Cafes, juice stalls and home kitchens ask us for a counter-top citrus press, worked by a hand lever, that juices halved fruit straight into a glass.
We expect to sell 20,000 a year and need a design for it.

1. Fruit: it takes halves of anything from a lime 45 mm across to a grapefruit 90 mm across.
2. Glass: tumblers up to 70 mm across and 125 mm tall stand on the worktop under the outlet.
3. Effort: 150 N at the hand puts at least 1.2 kN on the fruit over the last 5 mm of the squeeze.
4. Strength: every part that carries the squeeze takes 2 kN on the fruit with a factor of 1.5 against yield. A strong user who leans on the lever with 250 N, with fruit in the press, must not bend anything for good.
5. Size: closed, it fits a space 310 mm deep, 200 mm wide and 420 mm high. In use, nothing rises more than 760 mm above the worktop.
6. Mass: 7.5 kg at most, since users carry it to the sink and to the stall.
7. Footing: it stands loose on a smooth, wet worktop. The user works it with one hand and can steady it with the other.
8. Rest positions: opened, it stays open by itself while the user lays in the fruit. Closed empty, the pressing faces must not strike each other.
9. Seeds 3 mm across and larger stay out of the glass.
10. Hygiene: whatever the juice runs over withstands citrus acid and meets EC 1935/2004. The parts that collect the juice lift out for washing without tools.
11. Duty: a stall presses 300 halves a day. Users won't oil it.

---

**What the fruit, the glass and the hand ask for**

A 90 mm fruit gives a half 45 mm tall. I press it between a dome 92 mm across and a strainer cone in a cup that is 103 mm wide inside at the top. The 125 mm glass sets the heights: the spout ends 142 mm above the worktop, the cup's rim lies at 202 mm and the cone's tip at 213 mm. Shut, the dome's edge hangs at 184 mm, so it must rise 213 - 184 + 45 = 74 mm to let the half in. I take a stroke of 100 mm, which leaves 26 mm for fingers.

The effort target is a force ratio of 1,200 / 150 = 8, after friction. The load cases are 2 kN in daily use, and whatever force the mechanism makes of a 250 N lean.

**Finding 8:1 inside the closed space**

A plain hinged lever is simplest. Its pivot must stand behind the cup, at least 50 mm from the cup's axis, so the hand is 400 mm from the pivot. With the pivot at rim height, the farthest corner of the closed space is only √(310² + 220²) = 380 mm away. It doesn't fit.

A rack and pinion would fit. With a 280 mm lever and a tenth lost to friction, the pinion's radius is 280 / (8 × 1.1) = 32 mm, and 74 mm of travel takes 133 degrees. But its greased teeth would stand open over the cup and catch pulp, and its ratio stays the same as the rind stiffens.

I choose a forked lever with a 50 mm crank and two 86 mm links. At 5 mm from shut the dome moves 26.7 mm per radian of lever, and pin friction acts like another 2.5 mm. So 280 / 29.2 = 9.6, and 150 N gives 1.4 kN. At 1.6 mm from shut the same sum gives 280 / 18.2 = 15.4, and 250 N gives 3.9 kN. I rate the press at 4 kN.

**Keeping the dome straight**

The dome carries a 14 mm guide rod that slides through the head. The axle stands 19.5 mm behind the rod, so the links are nearly upright in the last of the squeeze. At 5 mm from shut, the side thrust is 6% of the pressing force; with the axle right over the rod it would be 21%.

The rod runs between the links, so each link has its own pin to the lever. The links are bowed by 10 mm. With the lever up they pass the axle bosses with about 2.5 mm to spare, where straight links of that width would run into them.

**One column behind the cup**

Two columns beside the cup would take the force without bending, and would fit in 200 mm. They would also close off both sides to the hand and the cloth, and need pairs of bores at matching pitch in ring and head. I use one column, 73 mm behind the cup's axis, and make it strong enough.

At 4 kN it bends under 4,000 × 0.073 = 292 Nm. A 20.92 mm bar has a section modulus of 899 mm³, which gives 325 MPa, plus 12 MPa of pull. Mild steel would stay bent. Quenched and tempered 42CrMo4 yields at 650 MPa or more.

Ring bracket and head each hang on a 6 mm coiled spring pin right through the column. Each pin has 2 kN per shear plane, against the standard's minimum strength of 15 kN, and no preload to lose. The base stays outside the force loop and carries only the weight and the hands.

**Shut on rubber, open past balance**

Going down, the lever's shank lands on a rubber bumper on the ring's front spur, with 4 mm left between dome and cone for the rind. Going up, the dome's hub meets a machined face under the head after 170 degrees of swing. The lever then leans back past its balance and rests there by its weight.

**A juice path of loose stainless parts**

Dome, strainer and funnel are 304 stainless. The cone has 60 holes of 2.5 mm. The trough round it has 42 slots, 2.5 mm wide, for juice that leaves at the fruit's edge. The strainer stands in the funnel, and the funnel's shelf lies in the ring's dished top. Both fall inward at 20 degrees, so the juice drains to the spout without seals. With the dome up, both parts lift out by hand.

The dome pin runs dry in PTFE-lined, stainless-backed bushes in the links, so no bare iron rubs there.

**Making the pieces at 20,000 a year**

Base, ring bracket, head, lever and links are sand cast, which asks for draft and rounded corners; then they are machined at the bores and powder coated. The base is grey iron, hollow below to save mass. The others are ductile iron, since they carry the squeeze. The dome is investment cast, with hub and ears in one piece and a 2.5 mm wall.

Funnel and strainer are deep drawn from 1.5 and 1.2 mm sheet, with walls that don't close in above. Column, rod, axle and dome pin are turned from bar; the link pins and caps are cold formed. Grip, bumper and feet are moulded NBR.

Bought parts are the M10 column bolt, two cone-point set screws, two spring pins, and the bushes for rod and links.

**Order of assembly**

1. Push the feet into the base. Stand the column in its socket, line it up with the set screw and draw it down with the bolt.
2. Slide on the ring bracket and drive its pin. Add bumper, funnel and strainer.
3. Press the bushes into the links, join dome and links on the dome pin, and rivet its caps.
4. Join the links to the lever, rivet those caps, and push on the grip.
5. Press the bushes into the head, fit the fork with the axle, and rivet its caps. Feed the guide rod down into the dome and lock it with its screw.
6. Lower this group onto the column and drive the second pin.

**Check against the brief**

1. Fruit: met for size. The dome's edge clears the cone's tip by 71 mm. A thin-skinned lime may keep some juice in the 4 mm gap; to be tested.
2. Glass: met. There is 142 mm under the spout, and 41 mm from its axis to the back of the bay. The shut grip hangs in front, so a tall glass comes out with the lever raised.
3. Effort: met, 1.4 kN by the sum above.
4. Strength: met for the column, with a factor of 3.9 at 2 kN and 1.9 at 4 kN. Met for the funnel too, as far as the sums go. In 0.8 mm sheet, a cautious estimate has the bends of its shelf yield at 1.6 to 1.7 kN, where 2 × 1.5 = 3 kN is asked. What a bend carries grows with the square of the sheet's thickness, so in 1.5 mm they hold to 1.6 × (1.5 / 0.8)² = 5.6 kN, for 0.1 kg more. The funnel, the strainer's trough and the other parts in the path are still to be tested at 4 kN. The 4 kN supposes that the rind stops the dome 1.6 mm from shut. Something rigid caught near shut could raise the force to about 6 kN, beyond the rating. The column would stand that, at 337 × 1.5 = 505 MPa, but the funnel's bends could yield. The brief asks only for fruit, and how near to shut a rind lets the dome come is to be tested.
5. Size: met. Closed it is 273 × 174 × 378 mm, and the grip's tip passes 689 mm at its highest. Raised, the grip reaches about 50 mm behind the base, so the press can't stand right against a wall.
6. Mass: met, 6.5 kg.
7. Footing: met only with the second hand on the head. With the lever level, the hand pulls 161 mm in front of the front feet, and less than 74 N tips the press (64 N × 187 / 161). A user with one hand busy will pull harder than that, and with the lever higher even less tips it, so the other hand must steady the press, as the brief provides. Grip on a wet top is to be tested.
8. Rest positions: missed for the open lever, which stays up on a level top, but weakly. By estimate it leans 13 degrees past balance, and little more than 1 N at the grip frees it; there is no detent. A nudge can so drop the dome on the hand that lays in the fruit, and before release the head must get a sprung catch that holds the open lever until it is pulled on purpose. It must clear the links and let go well below 19 N, since the open grip stands 620 mm up and less than that tips the press forward (64 N × 187 / 620). Its place, its spring and its wear have still to be worked out. It must hold the lever itself, not the guide rod: near the top the dome moves only 12.8 mm per radian of lever, so 5 N at the grip would take 5 × 280 / 12.8 = 109 N on the rod. Shut, the 4 mm gap keeps the faces apart.
9. Seeds: met by the cone's 2.5 mm holes, missed by the slots. No opening is wider than 2.5 mm, but the slots are 3.4 mm long, so a flat seed 3 mm across can slip through on edge. Round 2.5 mm holes must replace them before release.
10. Hygiene: the lift-out parts are met. The dome is wiped in place. The coated links and chromed steel caps beside it, which juice can reach, and food-contact compliance are to be tested.
11. Duty: to be tested. Rod and dome pin run dry. Axle and link pins are greased once, with food-grade grease because the link pins stand over the cup.

Two of these changes aren't in the model yet: its head has no catch for the open lever, and its strainer still has the slots.

design.py (build123d, millimetres) builds the pieces and their assembly, and ends with product, the parts list, where each made piece names the folder of its shop programs. Its other words: bodies: what moves as one, the first standing still; joins: how the copies of a body hold; joints: a tree, each at 0 in the pose drawn; holds_by: the pair that keeps a setting, or hand, or load; stops: copies that meet at the end of a range; loops: pins that close a linkage; order: each copy with the way it comes from, and how far; show: about six seconds of the product at work; set: formed after fitting; yearly: how many are made in a year; spec: the ratings, loads, sizes and flows of such a product. Part 1 of 2:

FILE: design.py
"""Manual citrus press: a forked lever and two links drive a dome down onto a strainer cone."""
from math import acos, asin, atan2, cos, degrees, hypot, radians, sin, sqrt, tan

from build123d import *


# Throughout
DRAFT, BOSS_DRAFT, EDGE, CHAMFER, SMALL_EDGE = 1.5, 5, 2, 1, 0.5
REAM_STOCK, REAM_SHORT = 0.4, 0.6  # a reamed hole is drilled so much smaller and, if its floor is flat, deeper
DRILL_POINT, JIG_POINT = 140, 118  # carbide drills, and those of the drill press

# Column and guide rod. The rod stands on the z axis.
COLUMN_X, COLUMN_D, ROD_D = 73, 21, 14
COLUMN_Z, COLUMN_TOP, ROD_LENGTH = 25, 352, 141.5  # their ends
BAR_PLAY = 0.08  # off column and rod before plating
SEAT_D, SEAT_TIP_D, COLUMN_LEAD = 19.6, 12, 5  # the cone on the column's foot fits the floor of the socket
# A cone-point screw draws the column into line with the base. Ring and head each hang on a spring pin that goes right through the column, from the rear.
SCREW_D, SCREW_PITCH, SCREW_LENGTH, SCREW_SEAT, SEAT_PILOT = 8, 1.25, 10, 7, 2.5  # ISO 4027 M8
CROSS_PIN_D, CROSS_PIN_WALL, CROSS_PIN_LENGTH = 6, 1.5, 32  # ISO 8748, in drilled holes; 30 kN in double shear
BASE_SCREW_Z, RING_PIN_Z, HEAD_PIN_Z = 42, 150, 343  # where the column bends least
BUSH_D, BUSH_LENGTH = 16, 12  # ISO 3547 PTFE-lined bushes, one at each end of the rod's guide
BOLT_D, BOLT_PITCH, BOLT_LENGTH, BOLT_HEAD_D, BOLT_KEY = 10, 1.5, 30, 22.4, 6  # ISO 10642 M10
BOLT_HOLE, BOLT_TAP, BOLT_DRILL, BOLT_BOSS_D = 11, 18, 23, 33

# Base: a U, whose flanks and rear are arcs
BASE_Z, BASE_H, BASE_DRAFT, BASE_EDGE = 9, 19.5, 7, 3
BAY_X, BAY_R, BAY_FLARE = -5, 46, 6.5
FLANK, REAR_X = ((-110, 82), (-20, 87), (97, 73)), 107
TIP_R, REAR_R = 6, 12
BASE_WALL, BASE_ROOF, RIB_T, RIB_X = 6, 5, 5, (-25, COLUMN_X)  # hollow and ribbed below
POCKET_R, POCKET_EDGE, POCKET_DRAFT = 4.5, 2.5, 5
SOCKET_W, SOCKET_TOP, SOCKET_DRAFT, SOCKET_EDGE = 37, 55.5, 6, 2
SPINE_W, SPINE_REAR, SPINE_TOP = 25, 96, 52.5  # a pad on the socket's rear takes the set screw
FEET = [(x, side * y) for x, y in ((-100, 70.5), (87, 65)) for side in (-1, 1)]
FOOT_D, FOOT_TIP_D, FOOT_EDGE = 19, 17.5, 1.5
STEM_HOLE_D, STEM_HOLE, FOOT_BOSS_R = 8, 12, 11
STEM_D, BARB_D, BARB_LAND, BARB_PITCH, BARBS = 7.6, 9, 0.5, 3, 3  # a fir-tree stem

# Ring bracket
RING_TOP, RING_H, RING_R, RING_DRAFT, RING_EDGE, RING_BLEND = 176, 23.5, 52, 3, 2, 30
RING_BORE, RING_STOCK, RING_PARTING = 86, 2.5, 171  # the opening is milled for the funnel
SHELF_R, SHELF_SLOPE, RING_CHAMFER = 50.5, 20, 3.5  # the top is dished, so that the funnel's shelf drains
BLOCK_FRONT, BLOCK_REAR, BLOCK_W, BLOCK_Z, BLOCK_COVE, BLOCK_LEAN, RING_CORNER = 55.5, 94, 38, 141, 6, 3, 4
SPUR_TOP, SPUR_W, SPUR_H = 174, 24, 10.5
BUMPER_LENGTH, BUMPER_WALL, BUMPER_END, BUMPER_NOSE, BUMPER_LIP = 22, 2.5, 6, 6.5, 0.7
BUMPER_SQUEEZE = 1.6  # its pocket is so much smaller than the raw spur
PIP_X, PIP_R, PIP_H = 13, 3, 1.5  # two pips in the pocket lock in dents of the spur

# Head: its side outline
HEAD_W, HEAD_Z, HEAD_UNDER, HEAD_TOP, HEAD_REAR, HEAD_STEP = 31, 301.5, 346, 377.5, 90.5, 363.5
HEAD_FRONT, HEAD_THROAT = -14.5, 55.5
HEAD_OUTLINE = [(HEAD_FRONT, HEAD_UNDER), (25, HEAD_UNDER), (HEAD_THROAT, 329.5), (HEAD_THROAT, HEAD_Z),
                (HEAD_REAR, HEAD_Z), (HEAD_REAR, HEAD_STEP), (57.5, HEAD_STEP), (33, HEAD_TOP), (HEAD_FRONT, HEAD_TOP)]
HEAD_CORNER = 3
HEAD_BOSS_D, HEAD_BORE_DEPTH = 21, COLUMN_TOP - HEAD_Z + SMALL_EDGE  # the bore's flat floor clears the column's end, so the pin alone sets the height
STOP_D, STOP_DEPTH = 29, 1.5  # a spot face round the rod stops the hub, with the lever well past its balance

# Linkage, shut
AXLE_X, AXLE_Z, CRANK, CRANK_ANGLE, LINK = 19.5, 361, 50, 7, 86
KNEE = (-CRANK * sin(radians(CRANK_ANGLE)), -CRANK * cos(radians(CRANK_ANGLE)))  # the link pins, from the axle
KNEE_X, KNEE_Z = AXLE_X + KNEE[0], AXLE_Z + KNEE[1]
LINK_ANGLE = degrees(asin(KNEE_X / LINK))
DOME_Z = KNEE_Z - LINK * cos(radians(LINK_ANGLE))

# Pivots, and the faces along them from the middle plane outward
PIVOT_D, PIVOT_PLAY, END_PLAY, PIN_LEAD = 12, 0.1, 0.3, 0.4  # the end play leaves room for the coat on the eyes
LINK_Y, LINK_EYE_T, LEVER_OUT = 17, 9, 41  # the widths across the press
LINK_OUT = LINK_Y + LINK_EYE_T
LEVER_IN = LINK_OUT + END_PLAY
CAP_D, CAP_T, CAP_SINK, CAP_EDGE = 23, 3, 13.7, 1.2
RIVET_D, RIVET_RIM, MARK_D, MARK_DEPTH = 12.5, 0.3, 3, 0.6
TENON_D, TENON_PLAY, SINK_ANGLE, PIN_HEAD_D, PIN_HEAD_T = 8.5, 0.2, 120, 17, 2.5
# Over the cup no iron runs, and no coat is clamped or rubbed: a bush lines each lower eye and stands proud of both its faces, and the caps sit on the dome pin's shoulders.
LINK_BUSH_D, LINK_BUSH_LENGTH = 14, 10  # ISO 3547
LINK_BUSH_Y = LINK_Y - (LINK_BUSH_LENGTH - LINK_EYE_T) / 2
EAR_Y, DOME_CAP = LINK_BUSH_Y - END_PLAY, LINK_BUSH_Y + LINK_BUSH_LENGTH + END_PLAY

# Link
LINK_T, LINK_W, LINK_EYE_D, LINK_BOW, LINK_BEND, LINK_BLEND = 8, 18.5, 25, 10, 80, 8
LINK_EDGE, LINK_PAD_D, LINK_DRAFT = 1.2, 21.5, 3

# Lever, from the axle. Rows: x, z, slope from plumb, half height, half width over the fork, corner radius
HANDLE_ANGLE, COLLAR, SHANK_R = 37, (-120.5, -195.5), 8.5
ALONG = (sin(radians(HANDLE_ANGLE)), cos(radians(HANDLE_ANGLE)))
ARM_ROWS = [(-7, -47.5, 62, 11.5, 39.5, 2.5), (-23.5, -57.5, 54, 12, 39.5, 2.5), (-38, -69.5, 45, 12, 39.5, 2.5),
            (-50.5, -84, 37, 11.5, 38, 2.5), (-60.5, -100, 29, 11, 34, 3), (-68.5, -117, 25, 10, 26, 4),
            (-76.5, -134.5, 27, 9.5, 16, 5), (-86.5, -150.5, 35, 9, 10.5, 6),
            *[(COLLAR[0] + s * ALONG[0], COLLAR[1] + s * ALONG[1], HANDLE_ANGLE, SHANK_R, 9, 6) for s in (38, 19, 0)]]
CRANK_ROWS = [(0, 0, CRANK_ANGLE, 8.5, 39.5, 2), (*KNEE, CRANK_ANGLE, 9.5, 39.5, 2)]
RIDGE = 4.5  # how far the crest on the side of the bar stands out
AXLE_EYE_D, KNEE_EYE_D, EYE_EDGE, PAD_D, PAD_H = 29, 31, 1.2, 24, 1
CROTCH, CROTCH_ANGLE, CROTCH_DEPTH = (-65, -110), 30, 38  # where the slot of the fork ends
COLLAR_D, COLLAR_T, COLLAR_EDGE = 29, 8.5, 3.5
TANG_D, TANG_LENGTH, GRIP_SQUEEZE = 15, 72, 1.5  # the grip's bore is so much smaller than the raw tang
RIB_AT, RIB_R, RIB_H = 12, 2.5, 1.5  # a rib round the tang locks in a groove of the grip
VENT_D = 3  # a groove along the bore lets the air out as the grip goes on
GRIP_LENGTH, GRIP_MOUTH_R, GRIP_LEAD, SEAM_W, SEAM_H = 94, 16.5, 3, 0.6, 0.2
GRIP_ROWS = [(18.2, 3), (15.8, 11), (14.2, 22), (15.5, 42), (18.5, 68), (16.5, 81), (10, 90.5)]  # radius, from the collar

# Dome, from its pin
HUB_D, HUB_H, EAR_W = 27, 21, 23
CONE_ANGLE, DOME_APEX = 48, 1.5  # half the outer cone's angle, and the height of its apex
DOME_R, DOME_DEPTH, DOME_WALL, DOME_TIP_R, FRUIT_GAP = 46, 42, 2.5, 21, 4  # the gap is room for the rind
ROD_Z, ROD_SCREW_Z = 9, 14  # the rod stands on the flat floor of its socket, which leaves as thick a wall over the pin's bore as the dome has under it
ROD_SCREW_D, ROD_SCREW_PITCH, ROD_SCREW_LENGTH, ROD_SCREW_SEAT = 6, 1, 8, 5  # ISO 4027 M6

# Funnel and strainer, from the top of the ring. The strainer is a cup that drops into the funnel's, and is lifted by its rolled rim.
CUP_D, CUP_H, CUP_T, CUP_CORNER = 109.5, 23.5, 1.5, 2.5  # the shelf's bends carry the squeeze
DIMPLE_D, DIMPLE_DEPTH, DIMPLE_Z, DIMPLE_ANGLE, DIMPLES = 7, 1, 8, -67, 3  # they centre the strainer and keep the wet walls apart
SPIGOT_D, SPIGOT_H, SPOUT_D, SPOUT_NECK, SPOUT_END = 85, 8, 20, 28, 34
RIM_D, RIM_TOP, BEAD_R, BEAD_ANGLE, PINCH_R = 113, 26, 2, 170, 0.7  # the bead hoods the funnel's edge, and is pinch trimmed
STRAINER_T, STRAINER_BEND, WALL_LEAN = 1.2, 3, 3
HOLE_D, HOLE_ROWS, CAMS, CAM_TILT = 2.5, (13, 21, 29, 37), 6, 32  # the rows' radii; each cam of the die carries 1, 2, 3 and 4 parallel punches
SLOTS, SLOT_FROM, SLOT_TO, SLOT_R = 42, 45.7, 49.1, 1  # in the trough, outside the dome; the shelf falls away under them

# Worked out: the bumper's nose touches the shank, and the hub meets the head's spot face at the top of the stroke
COLUMN_R, ROD_R, PIN_R = (COLUMN_D - BAR_PLAY) / 2, (ROD_D - BAR_PLAY) / 2, (PIVOT_D - PIVOT_PLAY) / 2
SEAT_SLOPE = 1 / tan(radians(JIG_POINT / 2))
SOCKET_DEPTH = SOCKET_TOP - COLUMN_Z - (COLUMN_D - REAM_STOCK - SEAT_TIP_D) / 2 * SEAT_SLOPE
COLUMN_FOOT = [(SEAT_TIP_D / 2, 0), (SEAT_D / 2, (SEAT_D - SEAT_TIP_D) / 2 * SEAT_SLOPE), (COLUMN_R, COLUMN_LEAD)]
NOSE_Z = SPUR_TOP + BUMPER_WALL - BUMPER_NOSE
BUMPER_X = AXLE_X + COLLAR[0] + (SHANK_R + BUMPER_NOSE + (NOSE_Z - AXLE_Z - COLLAR[1]) * ALONG[0]) / ALONG[1] - BUMPER_NOSE
STROKE = HEAD_UNDER + STOP_DEPTH - DOME_Z - HUB_H
DEAD_CENTRE = AXLE_Z - sqrt((CRANK + LINK) ** 2 - AXLE_X**2) - DOME_Z  # the shut lever lies just past it
DROP = AXLE_Z - DOME_Z - STROKE
REACH = hypot(AXLE_X, DROP)
SWING = degrees(atan2(AXLE_X, DROP) + acos((CRANK**2 + REACH**2 - LINK**2) / (2 * CRANK * REACH))) - CRANK_ANGLE
FOLD = SWING + LINK_ANGLE - degrees(asin((AXLE_X - CRANK * sin(radians(CRANK_ANGLE + SWING))) / LINK))  # of the links on the lever
STRAINER_INSIDE, STRAINER_DROP = DOME_WALL + FRUIT_GAP + STRAINER_T / 2, DOME_Z - RING_TOP
DIMPLE_BALL = (DIMPLE_D**2 / 4 + DIMPLE_DEPTH**2) / (2 * DIMPLE_DEPTH)
DIMPLE_X = CUP_D / 2 + DIMPLE_BALL - DIMPLE_DEPTH
PIN_HEIGHTS, CROSS_HOLE_END = (RING_PIN_Z, HEAD_PIN_Z), COLUMN_X - CROSS_PIN_LENGTH / 2 - SMALL_EDGE
HANDLE = Location((COLLAR[0], 0, COLLAR[1]), (0, 180 + HANDLE_ANGLE, 0))  # z runs down the grip
ON_FLOOR, HANGING = (Align.CENTER, Align.CENTER, Align.MIN), (Align.CENTER, Align.CENTER, Align.MAX)


def drilled(d, depth, point, reamed=None):
    """A blind hole down from the origin, ending in the drill's point; reamed: (diameter, depth) of its wider mouth."""
    wide, deep = reamed or (d, depth)
    outline = [(0, 0), (0, -depth - d / 2 / tan(radians(point / 2))), (d / 2, -depth), (d / 2, -deep), (wide / 2, -deep), (wide / 2, 0)]
    with BuildPart(mode=Mode.PRIVATE) as hole:
        with BuildSketch(Plane.XZ):
            Polygon(*dict.fromkeys(outline), align=None)
        revolve(axis=Axis.Z)
    return hole.part


def from_rear(x, z):
    return Location((x, 0, z), (0, 90, 0))


def screw_seat(d):
    """A countersink of 90 degrees for a screw's cone point, down from the origin, with its pilot hole."""
    with BuildPart(mode=Mode.PRIVATE) as seat:
        Cone(0, d / 2, d / 2, align=HANGING)
        add(drilled(SEAT_PILOT, d / 2 - SMALL_EDGE, JIG_POINT))
    return seat.part


def near(shape, *points):
    """The shape's vertex nearest to each point."""
    return [shape.vertices().sort_by_distance(p)[0] for p in points]


def drafted(outline, height, angle):
    """The outline drawn out along its normal, narrowing by the draft angle."""
    face = outline.faces()[0]
    plane = Plane(face) if height > 0 else Plane(face).reverse()
    with BuildPart(mode=Mode.PRIVATE) as prism:
        extrude(face, height)
        draft([f for f in prism.faces() if abs(f.normal_at().dot(plane.z_dir)) < 0.5], plane, angle)
    return prism.part


def base_plan():
    """The outline of the rim, with its corners still sharp and then rounded."""
    other = lambda p: (p[0], -p[1])
    tip, _, corner = FLANK
    mouth = (BAY_X + BAY_R * sin(radians(BAY_FLARE)), BAY_R * cos(radians(BAY_FLARE)))
    inner_tip = (tip[0], mouth[1] + (mouth[0] - tip[0]) * tan(radians(BAY_FLARE)))
    with BuildSketch(mode=Mode.PRIVATE) as plan:
        with BuildLine():
            Polyline(mouth, inner_tip, tip)
            ThreePointArc(*FLANK)
            mirror(about=Plane.XZ)
            ThreePointArc(mouth, (BAY_X + BAY_R, 0), other(mouth))
            ThreePointArc(corner, (REAR_X, 0), other(corner))
        sharp = make_face()
        for point, radius in ((inner_tip, TIP_R), (tip, TIP_R), (corner, REAR_R)):
            fillet(near(plan, point, other(point)), radius)
    return sharp, plan.sketch


def base_solid():
    with BuildPart() as base:
        with Locations((0, 0, BASE_Z)):
            add(drafted(base_plan()[1], BASE_H, BASE_DRAFT))
        fillet(base.edges().group_by(Axis.Z)[-1], BASE_EDGE)
        for rear, width, top in ((COLUMN_X + SOCKET_W / 2, SOCKET_W, SOCKET_TOP), (SPINE_REAR, SPINE_W, SPINE_TOP)):
            with BuildSketch(Plane.XY.offset(BASE_Z + BASE_H), mode=Mode.PRIVATE) as plan:
                with Locations((rear - width / 2, 0)):
                    Rectangle(width, width)
            block = drafted(plan.sketch, top - BASE_Z - BASE_H, SOCKET_DRAFT)
            add(block.fillet(SOCKET_EDGE, block.edges() - block.edges().group_by(Axis.Z)[0]))
        fillet(base.edges(Select.NEW).filter_by(lambda e: e.center().Z > BASE_Z + BASE_H + EDGE), EDGE)
        fillet(base.faces().filter_by(Plane.XY).sort_by(Axis.Z)[1].inner_wires()[0].edges(), EDGE)
    return base.part


def base_hollows():
    """The pockets between rim, ribs and bosses."""
    with BuildSketch() as cells:
        offset(base_plan()[0], -BASE_WALL)
        with Locations(FEET):
            Circle(FOOT_BOSS_R, mode=Mode.SUBTRACT)
        with Locations((COLUMN_X, 0)):
            Circle(BOLT_BOSS_D / 2, mode=Mode.SUBTRACT)
        with Locations([(x, 0) for x in RIB_X]):
            Rectangle(RIB_T, 2 * FLANK[1][1], mode=Mode.SUBTRACT)
        Rectangle(2 * REAR_X, RIB_T, mode=Mode.SUBTRACT)
        offset(amount=-POCKET_R)
        offset(amount=POCKET_R)
    with BuildPart() as hollows:
        for cell in cells.faces():
            pocket = drafted(cell, BASE_H - BASE_ROOF, POCKET_DRAFT)
            with Locations((0, 0, BASE_Z)):
                add(pocket.fillet(POCKET_EDGE, pocket.edges().group_by(Axis.Z)[-1]))
    return hollows.part


def make_base():
    with BuildPart() as base:
        add(base_solid())
        add(base_hollows(), mode=Mode.SUBTRACT)
        with Locations((COLUMN_X, 0, SOCKET_TOP)):
            add(drilled(COLUMN_D - REAM_STOCK, SOCKET_DEPTH, JIG_POINT, (COLUMN_D, SOCKET_DEPTH)), mode=Mode.SUBTRACT)
        with Locations(from_rear(COLUMN_X, BASE_SCREW_Z)):
            Cylinder(SCREW_D / 2, SPINE_REAR - COLUMN_X, align=ON_FLOOR, mode=Mode.SUBTRACT)
        with Locations(Location((COLUMN_X, 0, BASE_Z), (180, 0, 0))):
            CounterSinkHole(BOLT_HOLE / 2, BOLT_HEAD_D / 2, counter_sink_angle=90)
        with Locations([Location((x, y, BASE_Z), (180, 0, 0)) for x, y in FEET]):
            add(drilled(STEM_HOLE_D, STEM_HOLE, JIG_POINT), mode=Mode.SUBTRACT)
    return base.part


def make_foot():
    with BuildPart() as foot:
        Cone(FOOT_TIP_D / 2, FOOT_D / 2, BASE_Z, align=ON_FLOOR)
        fillet(foot.edges().group_by(Axis.Z)[0], FOOT_EDGE)
        with BuildSketch(Plane.XZ):
            barb = [(BARB_D / 2, 0), (BARB_D / 2, BARB_LAND), (STEM_D / 2, BARB_PITCH)]
            barbs = [(r, BASE_Z + CHAMFER + k * BARB_PITCH + z) for k in range(BARBS) for r, z in barb]
            Polygon((0, BASE_Z), (STEM_D / 2, BASE_Z), (STEM_D / 2, BASE_Z + CHAMFER), *barbs, (0, barbs[-1][1]), align=None)
        revolve(axis=Axis.Z)
    return foot.part


def make_column():
    with BuildPart() as column:
        with BuildSketch(Plane.XZ):
            Polygon((0, 0), *COLUMN_FOOT, (COLUMN_R, COLUMN_TOP - COLUMN_Z), (0, COLUMN_TOP - COLUMN_Z), align=None)
        revolve(axis=Axis.Z)
        chamfer(column.edges().filter_by(GeomType.CIRCLE).group_by(Axis.Z)[-1], CHAMFER)
        with Locations(Rot(180, 0, 0)):
            add(drilled(BOLT_D - BOLT_PITCH, BOLT_DRILL, DRILL_POINT, (BOLT_D, BOLT_TAP)), mode=Mode.SUBTRACT)
        with Locations(from_rear(COLUMN_R, BASE_SCREW_Z - COLUMN_Z)):
            add(screw_seat(SCREW_SEAT), mode=Mode.SUBTRACT)
        with Locations([Rot(Z=turn) * from_rear(COLUMN_R, z - COLUMN_Z) for z in PIN_HEIGHTS for turn in (0, 180)]):
            CounterSinkHole(CROSS_PIN_D / 2, CROSS_PIN_D / 2 + SMALL_EDGE, COLUMN_R + CHAMFER, counter_sink_angle=90)
    return column.part


def dents(x, top, high):
    """The centres of the balls that dent the top and the underside of a tongue."""
    return [(x, 0, top + PIP_R - PIP_H), (x, 0, top - high - PIP_R + PIP_H)]

def ring_casting():
    with BuildSketch(Plane.XY.offset(RING_PARTING)) as plan:
        Circle(RING_R)
        Rectangle(BLOCK_REAR, BLOCK_W, align=(Align.MIN, Align.CENTER))
        fillet(near(plan, (RING_R, BLOCK_W / 2), (RING_R, -BLOCK_W / 2)), RING_BLEND)
        fillet(plan.vertices().group_by(Axis.X)[-1], RING_CORNER)
    with BuildSketch(Plane.XY.offset(RING_PARTING)) as spur:
        with Locations((BUMPER_X + BUMPER_END, 0)):
            RectangleRounded(-BUMPER_X, SPUR_W, RING_CORNER, align=(Align.MIN, Align.CENTER))
    under = RING_TOP - RING_H
    with BuildPart() as ring:
        add(drafted(plan.sketch, BLOCK_Z - RING_PARTING, RING_DRAFT))
        with BuildSketch(Plane.XZ) as relief:
            Polygon((-2 * RING_R, BLOCK_Z), (BLOCK_FRONT, BLOCK_Z), (BLOCK_FRONT - BLOCK_LEAN, under), (-2 * RING_R, under), align=None)
            fillet(near(relief, (BLOCK_FRONT, under)), BLOCK_COVE)
        extrude(amount=RING_R, both=True, mode=Mode.SUBTRACT)
        fillet(ring.edges().filter_by(lambda e: e.bounding_box().max.Z < under + 0.1 and e.bounding_box().size.X > 0.1), RING_EDGE)
        add(drafted(plan.sketch, RING_TOP - RING_PARTING, RING_DRAFT))
        fillet(ring.edges().group_by(Axis.Z)[-1], RING_EDGE)
        for height, end in ((SPUR_TOP - RING_PARTING, -1), (SPUR_TOP - SPUR_H - RING_PARTING, 0)):
            tongue = drafted(spur.sketch, height, DRAFT)
            add(tongue.fillet(RING_EDGE, tongue.edges().group_by(Axis.Z)[end]))
        with Locations(dents(BUMPER_X + PIP_X, SPUR_TOP, SPUR_H)):
            Sphere(PIP_R, mode=Mode.SUBTRACT)
        with BuildSketch(Plane.XZ):
            wider = lambda z: (RING_BORE / 2 - RING_STOCK + abs(z - RING_PARTING) * tan(radians(RING_DRAFT)), z)
            Polygon((0, under), wider(under), wider(RING_PARTING), wider(RING_TOP), (0, RING_TOP), align=None)
        revolve(axis=Axis.Z, mode=Mode.SUBTRACT)
        fillet([f.inner_wires()[0].edge() for f in ring.faces().filter_by(Plane.XY) if f.inner_wires()], RING_CORNER)
        with Locations((0, 0, RING_TOP)):
            Cone(0, SHELF_R, SHELF_R * tan(radians(SHELF_SLOPE)), align=HANGING, mode=Mode.SUBTRACT)
    return ring.part


def make_ring():
    with BuildPart() as ring:
        add(ring_casting())
        with Locations((0, 0, RING_TOP)):
            CounterSinkHole(RING_BORE / 2, RING_BORE / 2 + RING_CHAMFER, counter_sink_angle=90)
        with Locations((COLUMN_X, 0, RING_TOP)):
            Hole(COLUMN_D / 2)
        with Locations(from_rear(BLOCK_REAR, RING_PIN_Z)):
            add(drilled(CROSS_PIN_D, BLOCK_REAR - CROSS_HOLE_END, JIG_POINT), mode=Mode.SUBTRACT)
    return ring.part

def make_bumper():
    """Its nose is at x = 0, and the top of the spur at z = 0."""
    mouth = Plane(origin=(BUMPER_LENGTH, 0, -SPUR_H / 2), x_dir=(0, 1, 0), z_dir=(-1, 0, 0))
    wide, high = SPUR_W + 2 * BUMPER_WALL, SPUR_H + 2 * BUMPER_WALL
    with BuildPart() as pocket:
        with BuildSketch(mouth):
            RectangleRounded(SPUR_W - BUMPER_SQUEEZE, SPUR_H - BUMPER_SQUEEZE, RING_EDGE - BUMPER_SQUEEZE / 2)
        extrude(amount=BUMPER_LENGTH - BUMPER_END)
        with Locations(dents(PIP_X, -BUMPER_SQUEEZE / 2, SPUR_H - BUMPER_SQUEEZE)):
            Sphere(PIP_R, mode=Mode.SUBTRACT)
    with BuildPart() as bumper:
        with BuildSketch(mouth):
            RectangleRounded(wide, high, BUMPER_NOSE + SMALL_EDGE)
        extrude(amount=BUMPER_LENGTH)
        fillet(bumper.edges().group_by(Axis.X)[0], BUMPER_NOSE)
        with BuildSketch(mouth):
            RectangleRounded(wide + 2 * BUMPER_LIP, high + 2 * BUMPER_LIP, BUMPER_NOSE + SMALL_EDGE + BUMPER_LIP)
        extrude(amount=2 * BUMPER_LIP)
        add(pocket.part, mode=Mode.SUBTRACT)
    return bumper.part


def head_casting(stock=0):
    """stock: what is left on the bosses for facing."""
    with BuildSketch(Plane.XZ) as side:
        Polygon(*HEAD_OUTLINE, align=None)
        fillet(side.vertices(), HEAD_CORNER)
    with BuildPart() as head:
        add(drafted(side.sketch, HEAD_W / 2, DRAFT))
        fillet(head.edges().group_by(Axis.Y)[0], EDGE)
        with BuildSketch(Plane(origin=(AXLE_X, 0, AXLE_Z), x_dir=(1, 0, 0), z_dir=(0, 0, -1))) as boss:
            root, out = (HEAD_BOSS_D / 2, HEAD_W / 2), LINK_OUT + stock
            Polygon((0, 0), (root[0] + EDGE + root[1] * tan(radians(DRAFT)), 0), (root[0] + EDGE, root[1]), root, (root[0] - (out - root[1]) * tan(radians(DRAFT)), out), (0, out), align=None)
            fillet(near(boss, root), EDGE)
        revolve(axis=Axis((AXLE_X, 0, AXLE_Z), (0, 1, 0)))
        mirror(about=Plane.XZ)
    return head.part


def make_head():
    with BuildPart() as head:
        add(head_casting())
        with Locations(Location((COLUMN_X, 0, HEAD_Z), (180, 0, 0))):
            CounterBoreHole((COLUMN_D - REAM_STOCK) / 2, COLUMN_D / 2, HEAD_BORE_DEPTH - REAM_SHORT, HEAD_BORE_DEPTH)
        with Locations(Location((0, 0, HEAD_UNDER), (180, 0, 0))):
            CounterBoreHole(BUSH_D / 2, STOP_D / 2, STOP_DEPTH)
        with Locations(Location((AXLE_X, 0, AXLE_Z), (90, 0, 0))):
            Hole(PIVOT_D / 2)
        with Locations(from_rear(HEAD_REAR, HEAD_PIN_Z)):
            add(drilled(CROSS_PIN_D, HEAD_REAR - CROSS_HOLE_END, JIG_POINT), mode=Mode.SUBTRACT)
    return head.part


def across(x, z, slope):
    """The plane that cuts the lever square at this place; its y is the axle's direction."""
    return Plane(origin=(x, 0, z), x_dir=(cos(radians(slope)), 0, -sin(radians(slope))), z_dir=(sin(radians(slope)), 0, cos(radians(slope))))


def bar(rows):
    """A bar with a crest on each side, drafted from the middle plane."""
    with BuildPart(mode=Mode.PRIVATE) as lofted:
        for x, z, slope, high, wide, corner in rows:
            shoulder = (high - (wide - RIDGE) * tan(radians(DRAFT)), wide - RIDGE)
            shoulders = [(u * shoulder[0], v * shoulder[1]) for u, v in ((1, 1), (-1, 1), (-1, -1), (1, -1))]
            with BuildSketch(across(x, z, slope)) as section:
                Polygon((high, 0), shoulders[0], (0, wide), shoulders[1], (-high, 0), shoulders[2], (0, -wide), shoulders[3], align=None)
                fillet(near(section, *shoulders), corner)
                fillet(near(section, (0, wide), (0, -wide)), EDGE)
        loft()
    return lofted.part


def lever_solid(stock=0):
    """The lever with its fork still filled."""
    with BuildPart() as lever:
        for centre, d in (((0, 0), AXLE_EYE_D), (KNEE, KNEE_EYE_D)):
            with BuildSketch(Plane.XZ, mode=Mode.PRIVATE) as outline:
                with Locations(centre):
                    Circle(d / 2)
            eye = drafted(outline.sketch, LEVER_OUT, DRAFT)
            add(eye.fillet(EYE_EDGE, eye.edges().group_by(Axis.Y)[0]))
            if stock:
                with BuildSketch(Plane.XZ.offset(LEVER_OUT), mode=Mode.PRIVATE) as pad:
                    with Locations(centre):
                        Circle(PAD_D / 2)
                add(drafted(pad.sketch, stock, BOSS_DRAFT))
        mirror(about=Plane.XZ)
        add(bar(CRANK_ROWS))
        add(bar(ARM_ROWS))
        with BuildPart(mode=Mode.PRIVATE) as handle:
            Cylinder(COLLAR_D / 2, COLLAR_T)
            fillet(handle.edges().filter_by(GeomType.CIRCLE), COLLAR_EDGE)
            Cylinder(TANG_D / 2, COLLAR_T / 2 + TANG_LENGTH, align=ON_FLOOR)
            fillet(handle.edges().group_by(Axis.Z)[-1], COLLAR_EDGE)
            with Locations((0, 0, COLLAR_T / 2 + RIB_AT)):
                Torus(TANG_D / 2 + RIB_H - RIB_R, RIB_R)
            fillet(handle.edges(Select.NEW), EDGE)
        add(HANDLE * handle.part)
        fillet([e for f in lever.faces().filter_by(Plane(HANDLE)) for w in f.inner_wires() for e in w.edges()], EDGE)
    return lever.part


def fork_room(stock=0):
    """The room between the arms, less the pads on the inside of the eyes."""
    half = LEVER_IN + PAD_H
    with BuildPart() as room:
        with BuildSketch(across(*CROTCH, CROTCH_ANGLE).rotated((0, -90, 0))):
            with Locations((CROTCH_DEPTH, 0)):
                Ellipse(CROTCH_DEPTH, half)
                Rectangle(4 * CRANK, 2 * half, align=(Align.MIN, Align.CENTER))
        extrude(amount=2 * CRANK, both=True)
        for side in (1, -1):
            with Locations([Location((x, side * (LEVER_IN - stock), z), (-side * 90, 0, 0)) for x, z in ((0, 0), KNEE)]):
                Cone(PAD_D / 2, PAD_D / 2 + (PAD_H + stock) * tan(radians(BOSS_DRAFT)), PAD_H + stock, align=ON_FLOOR, mode=Mode.SUBTRACT)
    return room.part


def make_lever():
    with BuildPart() as lever:
        add(lever_solid())
        add(fork_room(), mode=Mode.SUBTRACT)
        with Locations([Location((x, 0, z), (90, 0, 0)) for x, z in ((0, 0), KNEE)]):
            Hole(PIVOT_D / 2)
    return lever.part


def grip_outline(proud=0):
    """Half of it, from the collar to the tip."""
    mouth, tip = (GRIP_MOUTH_R + proud, 0), (0, GRIP_LENGTH + proud)
    with BuildSketch(mode=Mode.PRIVATE) as half:
        with BuildLine():
            Spline(mouth, *[(r + proud, z) for r, z in GRIP_ROWS], tip, tangents=((1, 0.8), (-1, 0)), tangent_scalars=(1, 1))
            Polyline(tip, (0, 0), mouth)
        make_face()
    return half.sketch


def make_grip():
    bore = (TANG_D - GRIP_SQUEEZE) / 2
    with BuildPart() as grip:
        with BuildSketch(Plane.XZ):
            add(grip_outline())
        revolve(axis=Axis.Z)
        with BuildSketch(Plane.YZ):  # the mould's seam runs down each side
            add(grip_outline(SEAM_H))
            mirror(about=Plane.YZ)
        extrude(amount=SEAM_W / 2, both=True)
        with BuildSketch(Plane.XZ):
            Polygon((0, 0), (bore + GRIP_LEAD, 0), (bore, GRIP_LEAD), (bore, TANG_LENGTH + 1), (0, TANG_LENGTH + 1), align=None)
            with Locations((bore + RIB_H - RIB_R, RIB_AT)):
                Circle(RIB_R)
        revolve(axis=Axis.Z, mode=Mode.SUBTRACT)
        with Locations((-bore, 0)):
            Cylinder(VENT_D / 2, TANG_LENGTH + 1, align=ON_FLOOR, mode=Mode.SUBTRACT)
    return grip.part


def link_casting(stock=0):
    """It lies flat, with its eyes on the x axis."""
    eyes = [(0, 0), (LINK, 0)]
    with BuildSketch() as side:
        with Locations((LINK / 2, LINK_BOW - LINK_BEND)):
            Circle(LINK_BEND + LINK_W / 2)
            Circle(LINK_BEND - LINK_W / 2, mode=Mode.SUBTRACT)
        Polygon((LINK / 2, LINK_BOW - LINK_BEND), (1.5 * LINK, LINK_BEND - LINK_BOW), (-LINK / 2, LINK_BEND - LINK_BOW), align=None, mode=Mode.INTERSECT)
        with Locations(eyes):
            Circle(LINK_EYE_D / 2)
        fillet(side.vertices().filter_by(lambda v: 0 < v.X < LINK), LINK_BLEND)
    with BuildPart() as link:
        add(drafted(side.sketch, LINK_T / 2, LINK_DRAFT))
        fillet(link.edges().group_by(Axis.Z)[-1], LINK_EDGE)
        with Locations([(x, y, LINK_T / 2) for x, y in eyes]):
            high = (LINK_EYE_T - LINK_T) / 2 + stock
            Cone(LINK_PAD_D / 2, LINK_PAD_D / 2 - high * tan(radians(BOSS_DRAFT)), high, align=ON_FLOOR)
        mirror(about=Plane.XY)
    return link.part


def make_link():
    with BuildPart() as link:
        add(link_casting())
        Hole(LINK_BUSH_D / 2)
        with Locations((LINK, 0, 0)):
            Hole(PIVOT_D / 2)
    return link.part


def shoulder(r, z, lead=PIN_LEAD):
    """Where a pin steps down from radius r, with its lead-in."""
    return [(r, z - lead), (r - lead, z)]


def rivet_end(z):
    """The outline of a tenon that is spread into the countersink of a cap at z, up to the axis."""
    sunk = lambda d: z + CAP_T - (CAP_SINK - d) / 2 / tan(radians(SINK_ANGLE / 2))
    top = sunk(RIVET_D) + RIVET_RIM
    return [(TENON_D / 2, sunk(TENON_D)), (RIVET_D / 2, sunk(RIVET_D)), (RIVET_D / 2, top), (MARK_D / 2, top), (0, top - MARK_DEPTH)]


# The pins' outlines, from the middle plane to the root of the tenon
LEVER_CAP = LEVER_OUT + END_PLAY
AXLE_STEPS = [*shoulder(PIN_R, LEVER_CAP), (TENON_D / 2, LEVER_CAP)]
DOME_PIN_STEPS = [*shoulder(PIN_R, DOME_CAP, PIN_LEAD / 2), (TENON_D / 2, DOME_CAP)]


def through_pin(end):
    with BuildPart() as pin:
        with BuildSketch(Plane.XZ):
            Polygon(*[(r, -z) for r, z in end[::-1]], *end, align=None)
        revolve(axis=Axis.Z)
    return pin.part


def make_axle():
    return through_pin(AXLE_STEPS + rivet_end(LEVER_CAP))


def make_dome_pin():
    return through_pin(DOME_PIN_STEPS + rivet_end(DOME_CAP))


def make_link_pin():
    """Its head lies on the link's inner face."""
    with BuildPart() as pin:
        with BuildSketch(Plane.XZ) as section:
            crown = LINK_Y - PIN_HEAD_T
            Polygon((0, crown), (PIN_HEAD_D / 2, crown), (PIN_HEAD_D / 2, LINK_Y), (PIN_R, LINK_Y), *AXLE_STEPS, *rivet_end(LEVER_CAP), align=None)
            fillet(near(section, (PIN_HEAD_D / 2, crown)), SMALL_EDGE)
        revolve(axis=Axis.Z)
    return pin.part


def make_cap():
    with BuildPart() as cap:
        Cylinder(CAP_D / 2, CAP_T, align=ON_FLOOR)
        fillet(cap.edges().group_by(Axis.Z)[-1], CAP_EDGE)
        with Locations((0, 0, CAP_T)):
            CounterSinkHole((TENON_D + TENON_PLAY) / 2, CAP_SINK / 2, counter_sink_angle=SINK_ANGLE)
    return cap.part


def make_rod():
    with BuildPart() as rod:
        Cylinder(ROD_R, ROD_LENGTH, align=ON_FLOOR)
        chamfer(rod.edges().filter_by(GeomType.CIRCLE), CHAMFER)
        with Locations(from_rear(ROD_R, ROD_SCREW_Z - ROD_Z)):
            add(screw_seat(ROD_SCREW_SEAT), mode=Mode.SUBTRACT)
    return rod.part


def on_cone(inside, r):
    """The point at radius r of the cone that lies so far inside the dome's outer one, from the dome's pin."""
    return r, DOME_APEX - inside / sin(radians(CONE_ANGLE)) - r / tan(radians(CONE_ANGLE))


def cone_tip(inside):
    """That cone's rounded tip: three points, from the axis to where it runs into the cone."""
    r = DOME_TIP_R + DOME_WALL - inside
    centre = on_cone(inside + r, 0)[1]
    return [(r * sin(radians(a)), centre + r * cos(radians(a))) for a in (0, 45 - CONE_ANGLE / 2, 90 - CONE_ANGLE)]


def dome_casting(stock=0):
    tip, neck = cone_tip(DOME_WALL), on_cone(0, HUB_D / 2)
    mouth = ((on_cone(DOME_WALL, 0)[1] + DOME_DEPTH) * tan(radians(CONE_ANGLE)), -DOME_DEPTH)
    with BuildPart() as dome:
        with BuildSketch(Plane.XZ) as section:
            with BuildLine():
                ThreePointArc(*tip)
                Polyline(tip[2], mouth, (DOME_R, -DOME_DEPTH), on_cone(0, DOME_R), neck, (HUB_D / 2, HUB_H - CHAMFER),
                         (HUB_D / 2 - CHAMFER - stock, HUB_H + stock), (0, HUB_H + stock), tip[0])
            make_face()
            fillet(near(section, neck, on_cone(0, DOME_R)), EDGE)
            fillet(near(section, mouth, (DOME_R, -DOME_DEPTH)), SMALL_EDGE)
        revolve(axis=Axis.Z)
        with BuildPart(mode=Mode.PRIVATE) as ears:
            with BuildSketch(Plane.XZ):
                Circle(EAR_W / 2)
                Rectangle(EAR_W, HUB_H, align=(Align.CENTER, Align.MAX))
            extrude(amount=EAR_Y, both=True)
            with BuildSketch(Plane.XZ):
                Polygon(on_cone(1, 0), on_cone(1, DOME_R), (0, on_cone(1, DOME_R)[1]), align=None)
            revolve(axis=Axis.Z, mode=Mode.SUBTRACT)
        add(ears.part)
        fillet(dome.edges(Select.NEW).filter_by(lambda e: abs(hypot(e.center().X, e.center().Y) - HUB_D / 2) < 0.01), CHAMFER)
    return dome.part


def make_dome():
    with BuildPart() as dome:
        add(dome_casting())
        with Locations(Rot(90, 0, 0)):
            Hole(PIVOT_D / 2)
        with Locations((0, 0, HUB_H)):
            CounterBoreHole((ROD_D - REAM_STOCK) / 2, ROD_D / 2, HUB_H - ROD_Z - REAM_SHORT, HUB_H - ROD_Z)
        with Locations(from_rear(0, ROD_SCREW_Z)):
            Cylinder(ROD_SCREW_D / 2, HUB_D, align=ON_FLOOR, mode=Mode.SUBTRACT)
    return dome.part


def spun(line, thickness):
    """Sheet of this thickness, turned about the z axis along a line in the XZ plane."""
    with BuildPart(mode=Mode.PRIVATE) as shell:
        with BuildSketch(Plane.XZ):
            trace(line.edges(), thickness)
        revolve(axis=Axis.Z)
    return shell.part


def on_shelf(above, r):
    """The point at radius r of the cone that lies so far above the ring's dished top."""
    return r, above / cos(radians(SHELF_SLOPE)) + (r - SHELF_R) * tan(radians(SHELF_SLOPE))


def funnel_line():
    """The middle of the sheet, from the spout up to the edge of the cup."""
    half = CUP_T / 2
    wall, spigot, spout = CUP_D / 2 - half, SPIGOT_D / 2 - half, SPOUT_D / 2 - half
    with BuildLine(mode=Mode.PRIVATE) as line:
        FilletPolyline((spout, -SPOUT_END), (spout, -SPOUT_NECK), (spigot, -SPIGOT_H), on_shelf(half, spigot), on_shelf(half, wall), (wall, CUP_H), radius=CUP_CORNER)
    return line.wire()


def make_funnel():
    centres = [Rot(Z=DIMPLE_ANGLE + k * 360 / DIMPLES) * Pos(DIMPLE_X, 0, DIMPLE_Z) for k in range(DIMPLES)]
    with BuildPart(mode=Mode.PRIVATE) as bulges:
        with Locations(centres):
            Sphere(DIMPLE_BALL + CUP_T)
        Cylinder((CUP_D - CUP_T) / 2, 2 * CUP_H, mode=Mode.INTERSECT)
    with BuildPart() as funnel:
        add(spun(funnel_line(), CUP_T))
        add(bulges.part)
        with Locations(centres):
            Sphere(DIMPLE_BALL, mode=Mode.SUBTRACT)
    return funnel.part

def strainer_line():
    """The middle of the sheet: tip, cone, a level trough whose outer bend stands on the funnel's shelf, wall, and bead before it is trimmed."""
    half, lean = STRAINER_T / 2, radians(WALL_LEAN)
    tip = [(r, z + STRAINER_DROP) for r, z in cone_tip(STRAINER_INSIDE)]
    bead = ((CUP_D - CUP_T) / 2, RIM_TOP - half - BEAD_R)
    top = (bead[0] - BEAD_R * cos(lean), bead[1] + BEAD_R * sin(lean))
    shelf = Axis(on_shelf(CUP_T + half + STRAINER_BEND, 0), (1, tan(radians(SHELF_SLOPE))))
    bend = shelf.intersect(Axis((top[0] - STRAINER_BEND / cos(lean), top[1]), (tan(lean), 1)))
    floor = Axis((0, bend.Y - STRAINER_BEND), (1, 0))
    trough = [floor.intersect(Axis(tip[2], (tan(radians(CONE_ANGLE)), -1))), floor.intersect(Axis(top, (tan(lean), 1)))]
    with BuildLine(mode=Mode.PRIVATE) as line:
        ThreePointArc(*tip)
        FilletPolyline(tip[2], *trough, top, radius=STRAINER_BEND)
        curl = CenterArc(bead, BEAD_R, 180 - WALL_LEAN, WALL_LEAN - BEAD_ANGLE)
        JernArc(curl @ 1, curl % 1, PINCH_R, BEAD_ANGLE - 90)
    return line.wire()


def juice_holes():
    """Their places on the cone, with z along the way of their cam."""
    sector = [(r, (k - row / 2) * 360 / CAMS / (row + 1)) for row, r in enumerate(HOLE_ROWS) for k in range(row + 1)]
    places = [Location((r * cos(radians(a)), r * sin(radians(a)), on_cone(STRAINER_INSIDE, r)[1] + STRAINER_DROP), (0, CAM_TILT, 0)) for r, a in sector]
    return [Rot(Z=k * 360 / CAMS) * place for k in range(CAMS) for place in places]


def make_strainer():
    with BuildPart() as strainer:
        add(spun(strainer_line(), STRAINER_T))
        Cylinder(RIM_D / 2, 2 * DOME_DEPTH, mode=Mode.INTERSECT)
        with Locations(juice_holes()):
            Cylinder(HOLE_D / 2, 3 * STRAINER_T, mode=Mode.SUBTRACT)
        with BuildSketch():
            with PolarLocations((SLOT_FROM + SLOT_TO) / 2, SLOTS):
                RectangleRounded(SLOT_TO - SLOT_FROM, HOLE_D, SLOT_R)
        extrude(amount=RIM_TOP, both=True, mode=Mode.SUBTRACT)
    return strainer.part


def make_set_screw(d, length):
    """ISO 4027: its tip is at z = 0."""
    with BuildPart() as screw:
        Cylinder(d / 2, length, align=ON_FLOOR)
        chamfer(screw.edges().group_by(Axis.Z)[0], 3 * d / 8)
        chamfer(screw.edges().group_by(Axis.Z)[-1], SMALL_EDGE)
        with BuildSketch(Plane.XY.offset(length)):
            RegularPolygon(d / 4, 6, major_radius=False)
        extrude(amount=-d / 2, mode=Mode.SUBTRACT)
    return screw.part


def make_column_pin():
    """ISO 8748, as fitted: its coils are drawn as one wall."""
    with BuildPart() as pin:
        Cylinder(CROSS_PIN_D / 2, CROSS_PIN_LENGTH)
        chamfer(pin.edges().filter_by(GeomType.CIRCLE), SMALL_EDGE)
        Hole(CROSS_PIN_D / 2 - CROSS_PIN_WALL)
    return pin.part


def make_bush(bore, d, length):
    with BuildPart() as bush:
        Cylinder(d / 2, length, align=ON_FLOOR)
        chamfer(bush.edges().filter_by(GeomType.CIRCLE), SMALL_EDGE)
        Hole(bore / 2)
    return bush.part


def make_bolt():
    with BuildPart() as bolt:
        Cylinder(BOLT_D / 2, BOLT_LENGTH, align=HANGING)
        chamfer(bolt.edges().group_by(Axis.Z)[0], CHAMFER)
        Cone(BOLT_D / 2, BOLT_HEAD_D / 2, (BOLT_HEAD_D - BOLT_D) / 2, align=HANGING)
        with BuildSketch():
            RegularPolygon(BOLT_KEY / 2, 6, major_radius=False)
        extrude(amount=-BOLT_KEY * 0.7, mode=Mode.SUBTRACT)
    return bolt.part


def outward(x, z, side, y=0):
    """On a pivot, with z pointing out to the near (-1) or the far (1) side."""
    return Location((x, side * y, z), (-side * 90, 0, 0))


SIDES = (-1, 1)
LEVER = Pos(AXLE_X, 0, AXLE_Z)

CAP_PLACES = [(AXLE_X, AXLE_Z, LEVER_CAP), (KNEE_X, KNEE_Z, LEVER_CAP), (0, DOME_Z, DOME_CAP)]
SCREW_X, ROD_SCREW_X = COLUMN_X + COLUMN_R - SCREW_SEAT / 2 + SCREW_D / 8, ROD_R - ROD_SCREW_SEAT / 2 + ROD_SCREW_D / 8  # their tips, seated

if __name__ == "__main__":
    foot, cap, link, link_pin, column_pin = make_foot(), make_cap(), make_link(), make_link_pin(), make_column_pin()
    bush, link_bush = make_bush(ROD_D, BUSH_D, BUSH_LENGTH), make_bush(PIVOT_D, LINK_BUSH_D, LINK_BUSH_LENGTH)
    assembly = Compound(children=[
        Location() * make_base(),  # Base-1
        *[Pos(x, y) * foot for x, y in FEET],  # Foot
        Pos(COLUMN_X, 0, COLUMN_Z) * make_column(),  # Column-1
        Location((COLUMN_X, 0, BASE_Z), (180, 0, 0)) * make_bolt(),  # Column bolt-1
        Location() * make_ring(),  # Ring bracket-1
        Pos(BUMPER_X, 0, SPUR_TOP) * make_bumper(),  # Bumper-1
        Location() * make_head(),  # Head-1
        *[Pos(Z=z) * bush for z in (HEAD_UNDER + STOP_DEPTH, HEAD_TOP - BUSH_LENGTH)],  # Guide bush
        from_rear(SCREW_X, BASE_SCREW_Z) * make_set_screw(SCREW_D, SCREW_LENGTH),  # Column screw-1
        *[from_rear(COLUMN_X, z) * column_pin for z in PIN_HEIGHTS],  # Column pin
        Pos(Z=RING_TOP) * make_funnel(),  # Funnel-1
        Pos(Z=RING_TOP) * make_strainer(),  # Strainer-1
        LEVER * make_lever(),  # Lever-1
        LEVER * HANDLE * Pos(Z=COLLAR_T / 2) * make_grip(),  # Grip-1
        outward(AXLE_X, AXLE_Z, -1) * make_axle(),  # Axle-1
        *[Location((0, side * (LINK_Y + LINK_EYE_T / 2), DOME_Z), (90, 0, 90 - LINK_ANGLE)) * link for side in SIDES],  # Link
        *[outward(0, DOME_Z, side, LINK_BUSH_Y) * link_bush for side in SIDES],  # Link bush
        *[outward(KNEE_X, KNEE_Z, side) * link_pin for side in SIDES],  # Link pin
        Pos(Z=DOME_Z) * make_dome(),  # Dome-1
        Pos(Z=DOME_Z + ROD_Z) * make_rod(),  # Guide rod-1
        from_rear(ROD_SCREW_X, DOME_Z + ROD_SCREW_Z) * make_set_screw(ROD_SCREW_D, ROD_SCREW_LENGTH),  # Rod screw-1
        outward(0, DOME_Z, -1) * make_dome_pin(),  # Dome pin-1
        *[outward(x, z, side, y) * cap for x, z, y in CAP_PLACES for side in SIDES],  # Cap
    ])

ORANGE, STAINLESS, REAR, Y, UP = "#e6862a paint", "stainless steel 304", [1, 0, 0], [0, 1, 0], [0, 0, 1]
RATING = 4000  # N on the fruit: what 250 N on the grip gives 1.6 mm before shut; on something rigid the toggle peaks near 1.5 times it


def set_screw(d, pitch, length, grams):
    return {"bought": f"cone-point set screw ISO 4027 M{d} x {length} A2", "material": STAINLESS, "finish": "stainless steel", "grams": grams,
            "threads": [{"male": True, "d": d, "pitch": pitch, "from": [0, 0, length], "to": [0, 0, 3 * d / 8]}]}


product = {
    "name": "Manual citrus press",
    "yearly": 20000,
    "pieces": {
        "Base": {"folder": "base", "material": "cast iron", "finish": ORANGE},
        "Foot": {"folder": "foot", "material": "rubber NBR", "finish": "black rubber"},
        "Column": {"folder": "column", "material": "alloy steel 42CrMo4", "finish": "chrome"},
        "Column bolt": {"bought": f"ISO10642 M{BOLT_D}x{BOLT_LENGTH}", "material": STAINLESS, "finish": "stainless steel"},
        "Ring bracket": {"folder": "ring_bracket", "material": "ductile iron", "finish": ORANGE},
        "Bumper": {"folder": "bumper", "material": "rubber NBR", "finish": "black rubber"},
        "Head": {"folder": "head", "material": "ductile iron", "finish": ORANGE},
        "Guide bush": {"bought": f"PTFE-lined wrapped bush ISO 3547 {ROD_D} x {BUSH_D} x {BUSH_LENGTH}, bronze-backed, lead-free", "material": "phosphor bronze", "finish": "bronze", "grams": 4},
        "Column screw": set_screw(SCREW_D, SCREW_PITCH, SCREW_LENGTH, 2.3),
        "Column pin": {"bought": f"coiled spring pin ISO 8748 {CROSS_PIN_D} x {CROSS_PIN_LENGTH}, heavy duty, martensitic stainless", "material": "stainless steel 420", "finish": "stainless steel", "grams": 5},
        "Funnel": {"folder": "funnel", "material": STAINLESS, "finish": "stainless steel"},
        "Strainer": {"folder": "strainer", "material": STAINLESS, "finish": "stainless steel"},
        "Lever": {"folder": "lever", "material": "ductile iron", "finish": ORANGE},
        "Grip": {"folder": "grip", "material": "rubber NBR", "finish": "black rubber"},
        "Axle": {"folder": "axle", "material": "bolt steel 23MnB4", "finish": "zinc steel", "set": True},
        "Link": {"folder": "link", "material": "ductile iron", "finish": ORANGE},
        "Link bush": {"bought": f"PTFE-lined wrapped bush ISO 3547 {PIVOT_D} x {LINK_BUSH_D} x {LINK_BUSH_LENGTH}, stainless-backed, food grade", "material": "stainless steel 316", "finish": "stainless steel", "grams": 3},
        "Link pin": {"folder": "link_pin", "material": "bolt steel 23MnB4", "finish": "zinc steel", "set": True},
        "Dome": {"folder": "dome", "material": STAINLESS, "finish": "stainless steel"},
        "Guide rod": {"folder": "guide_rod", "material": "steel C45", "finish": "chrome"},
        "Rod screw": set_screw(ROD_SCREW_D, ROD_SCREW_PITCH, ROD_SCREW_LENGTH, 1),
        "Dome pin": {"folder": "dome_pin", "material": STAINLESS, "finish": "stainless steel", "set": True},  # its shank is hard chromed
        "Cap": {"folder": "cap", "material": "cold-heading steel C10C", "finish": "chrome"},
    },
    "bodies": {  # axle, link pins and dome pin float with their caps in both the bodies that they join, and are listed with one of them
        "frame": ["Base-1"],
        "lever": ["Lever-1", "Grip-1", "Axle-1", "Link pin-1", "Link pin-2", "Cap-1", "Cap-2", "Cap-3", "Cap-4"],
        "links": ["Link-1", "Link-2", "Link bush-1", "Link bush-2", "Dome pin-1", "Cap-5", "Cap-6"],
        "ram": ["Dome-1", "Guide rod-1", "Rod screw-1"],
    },
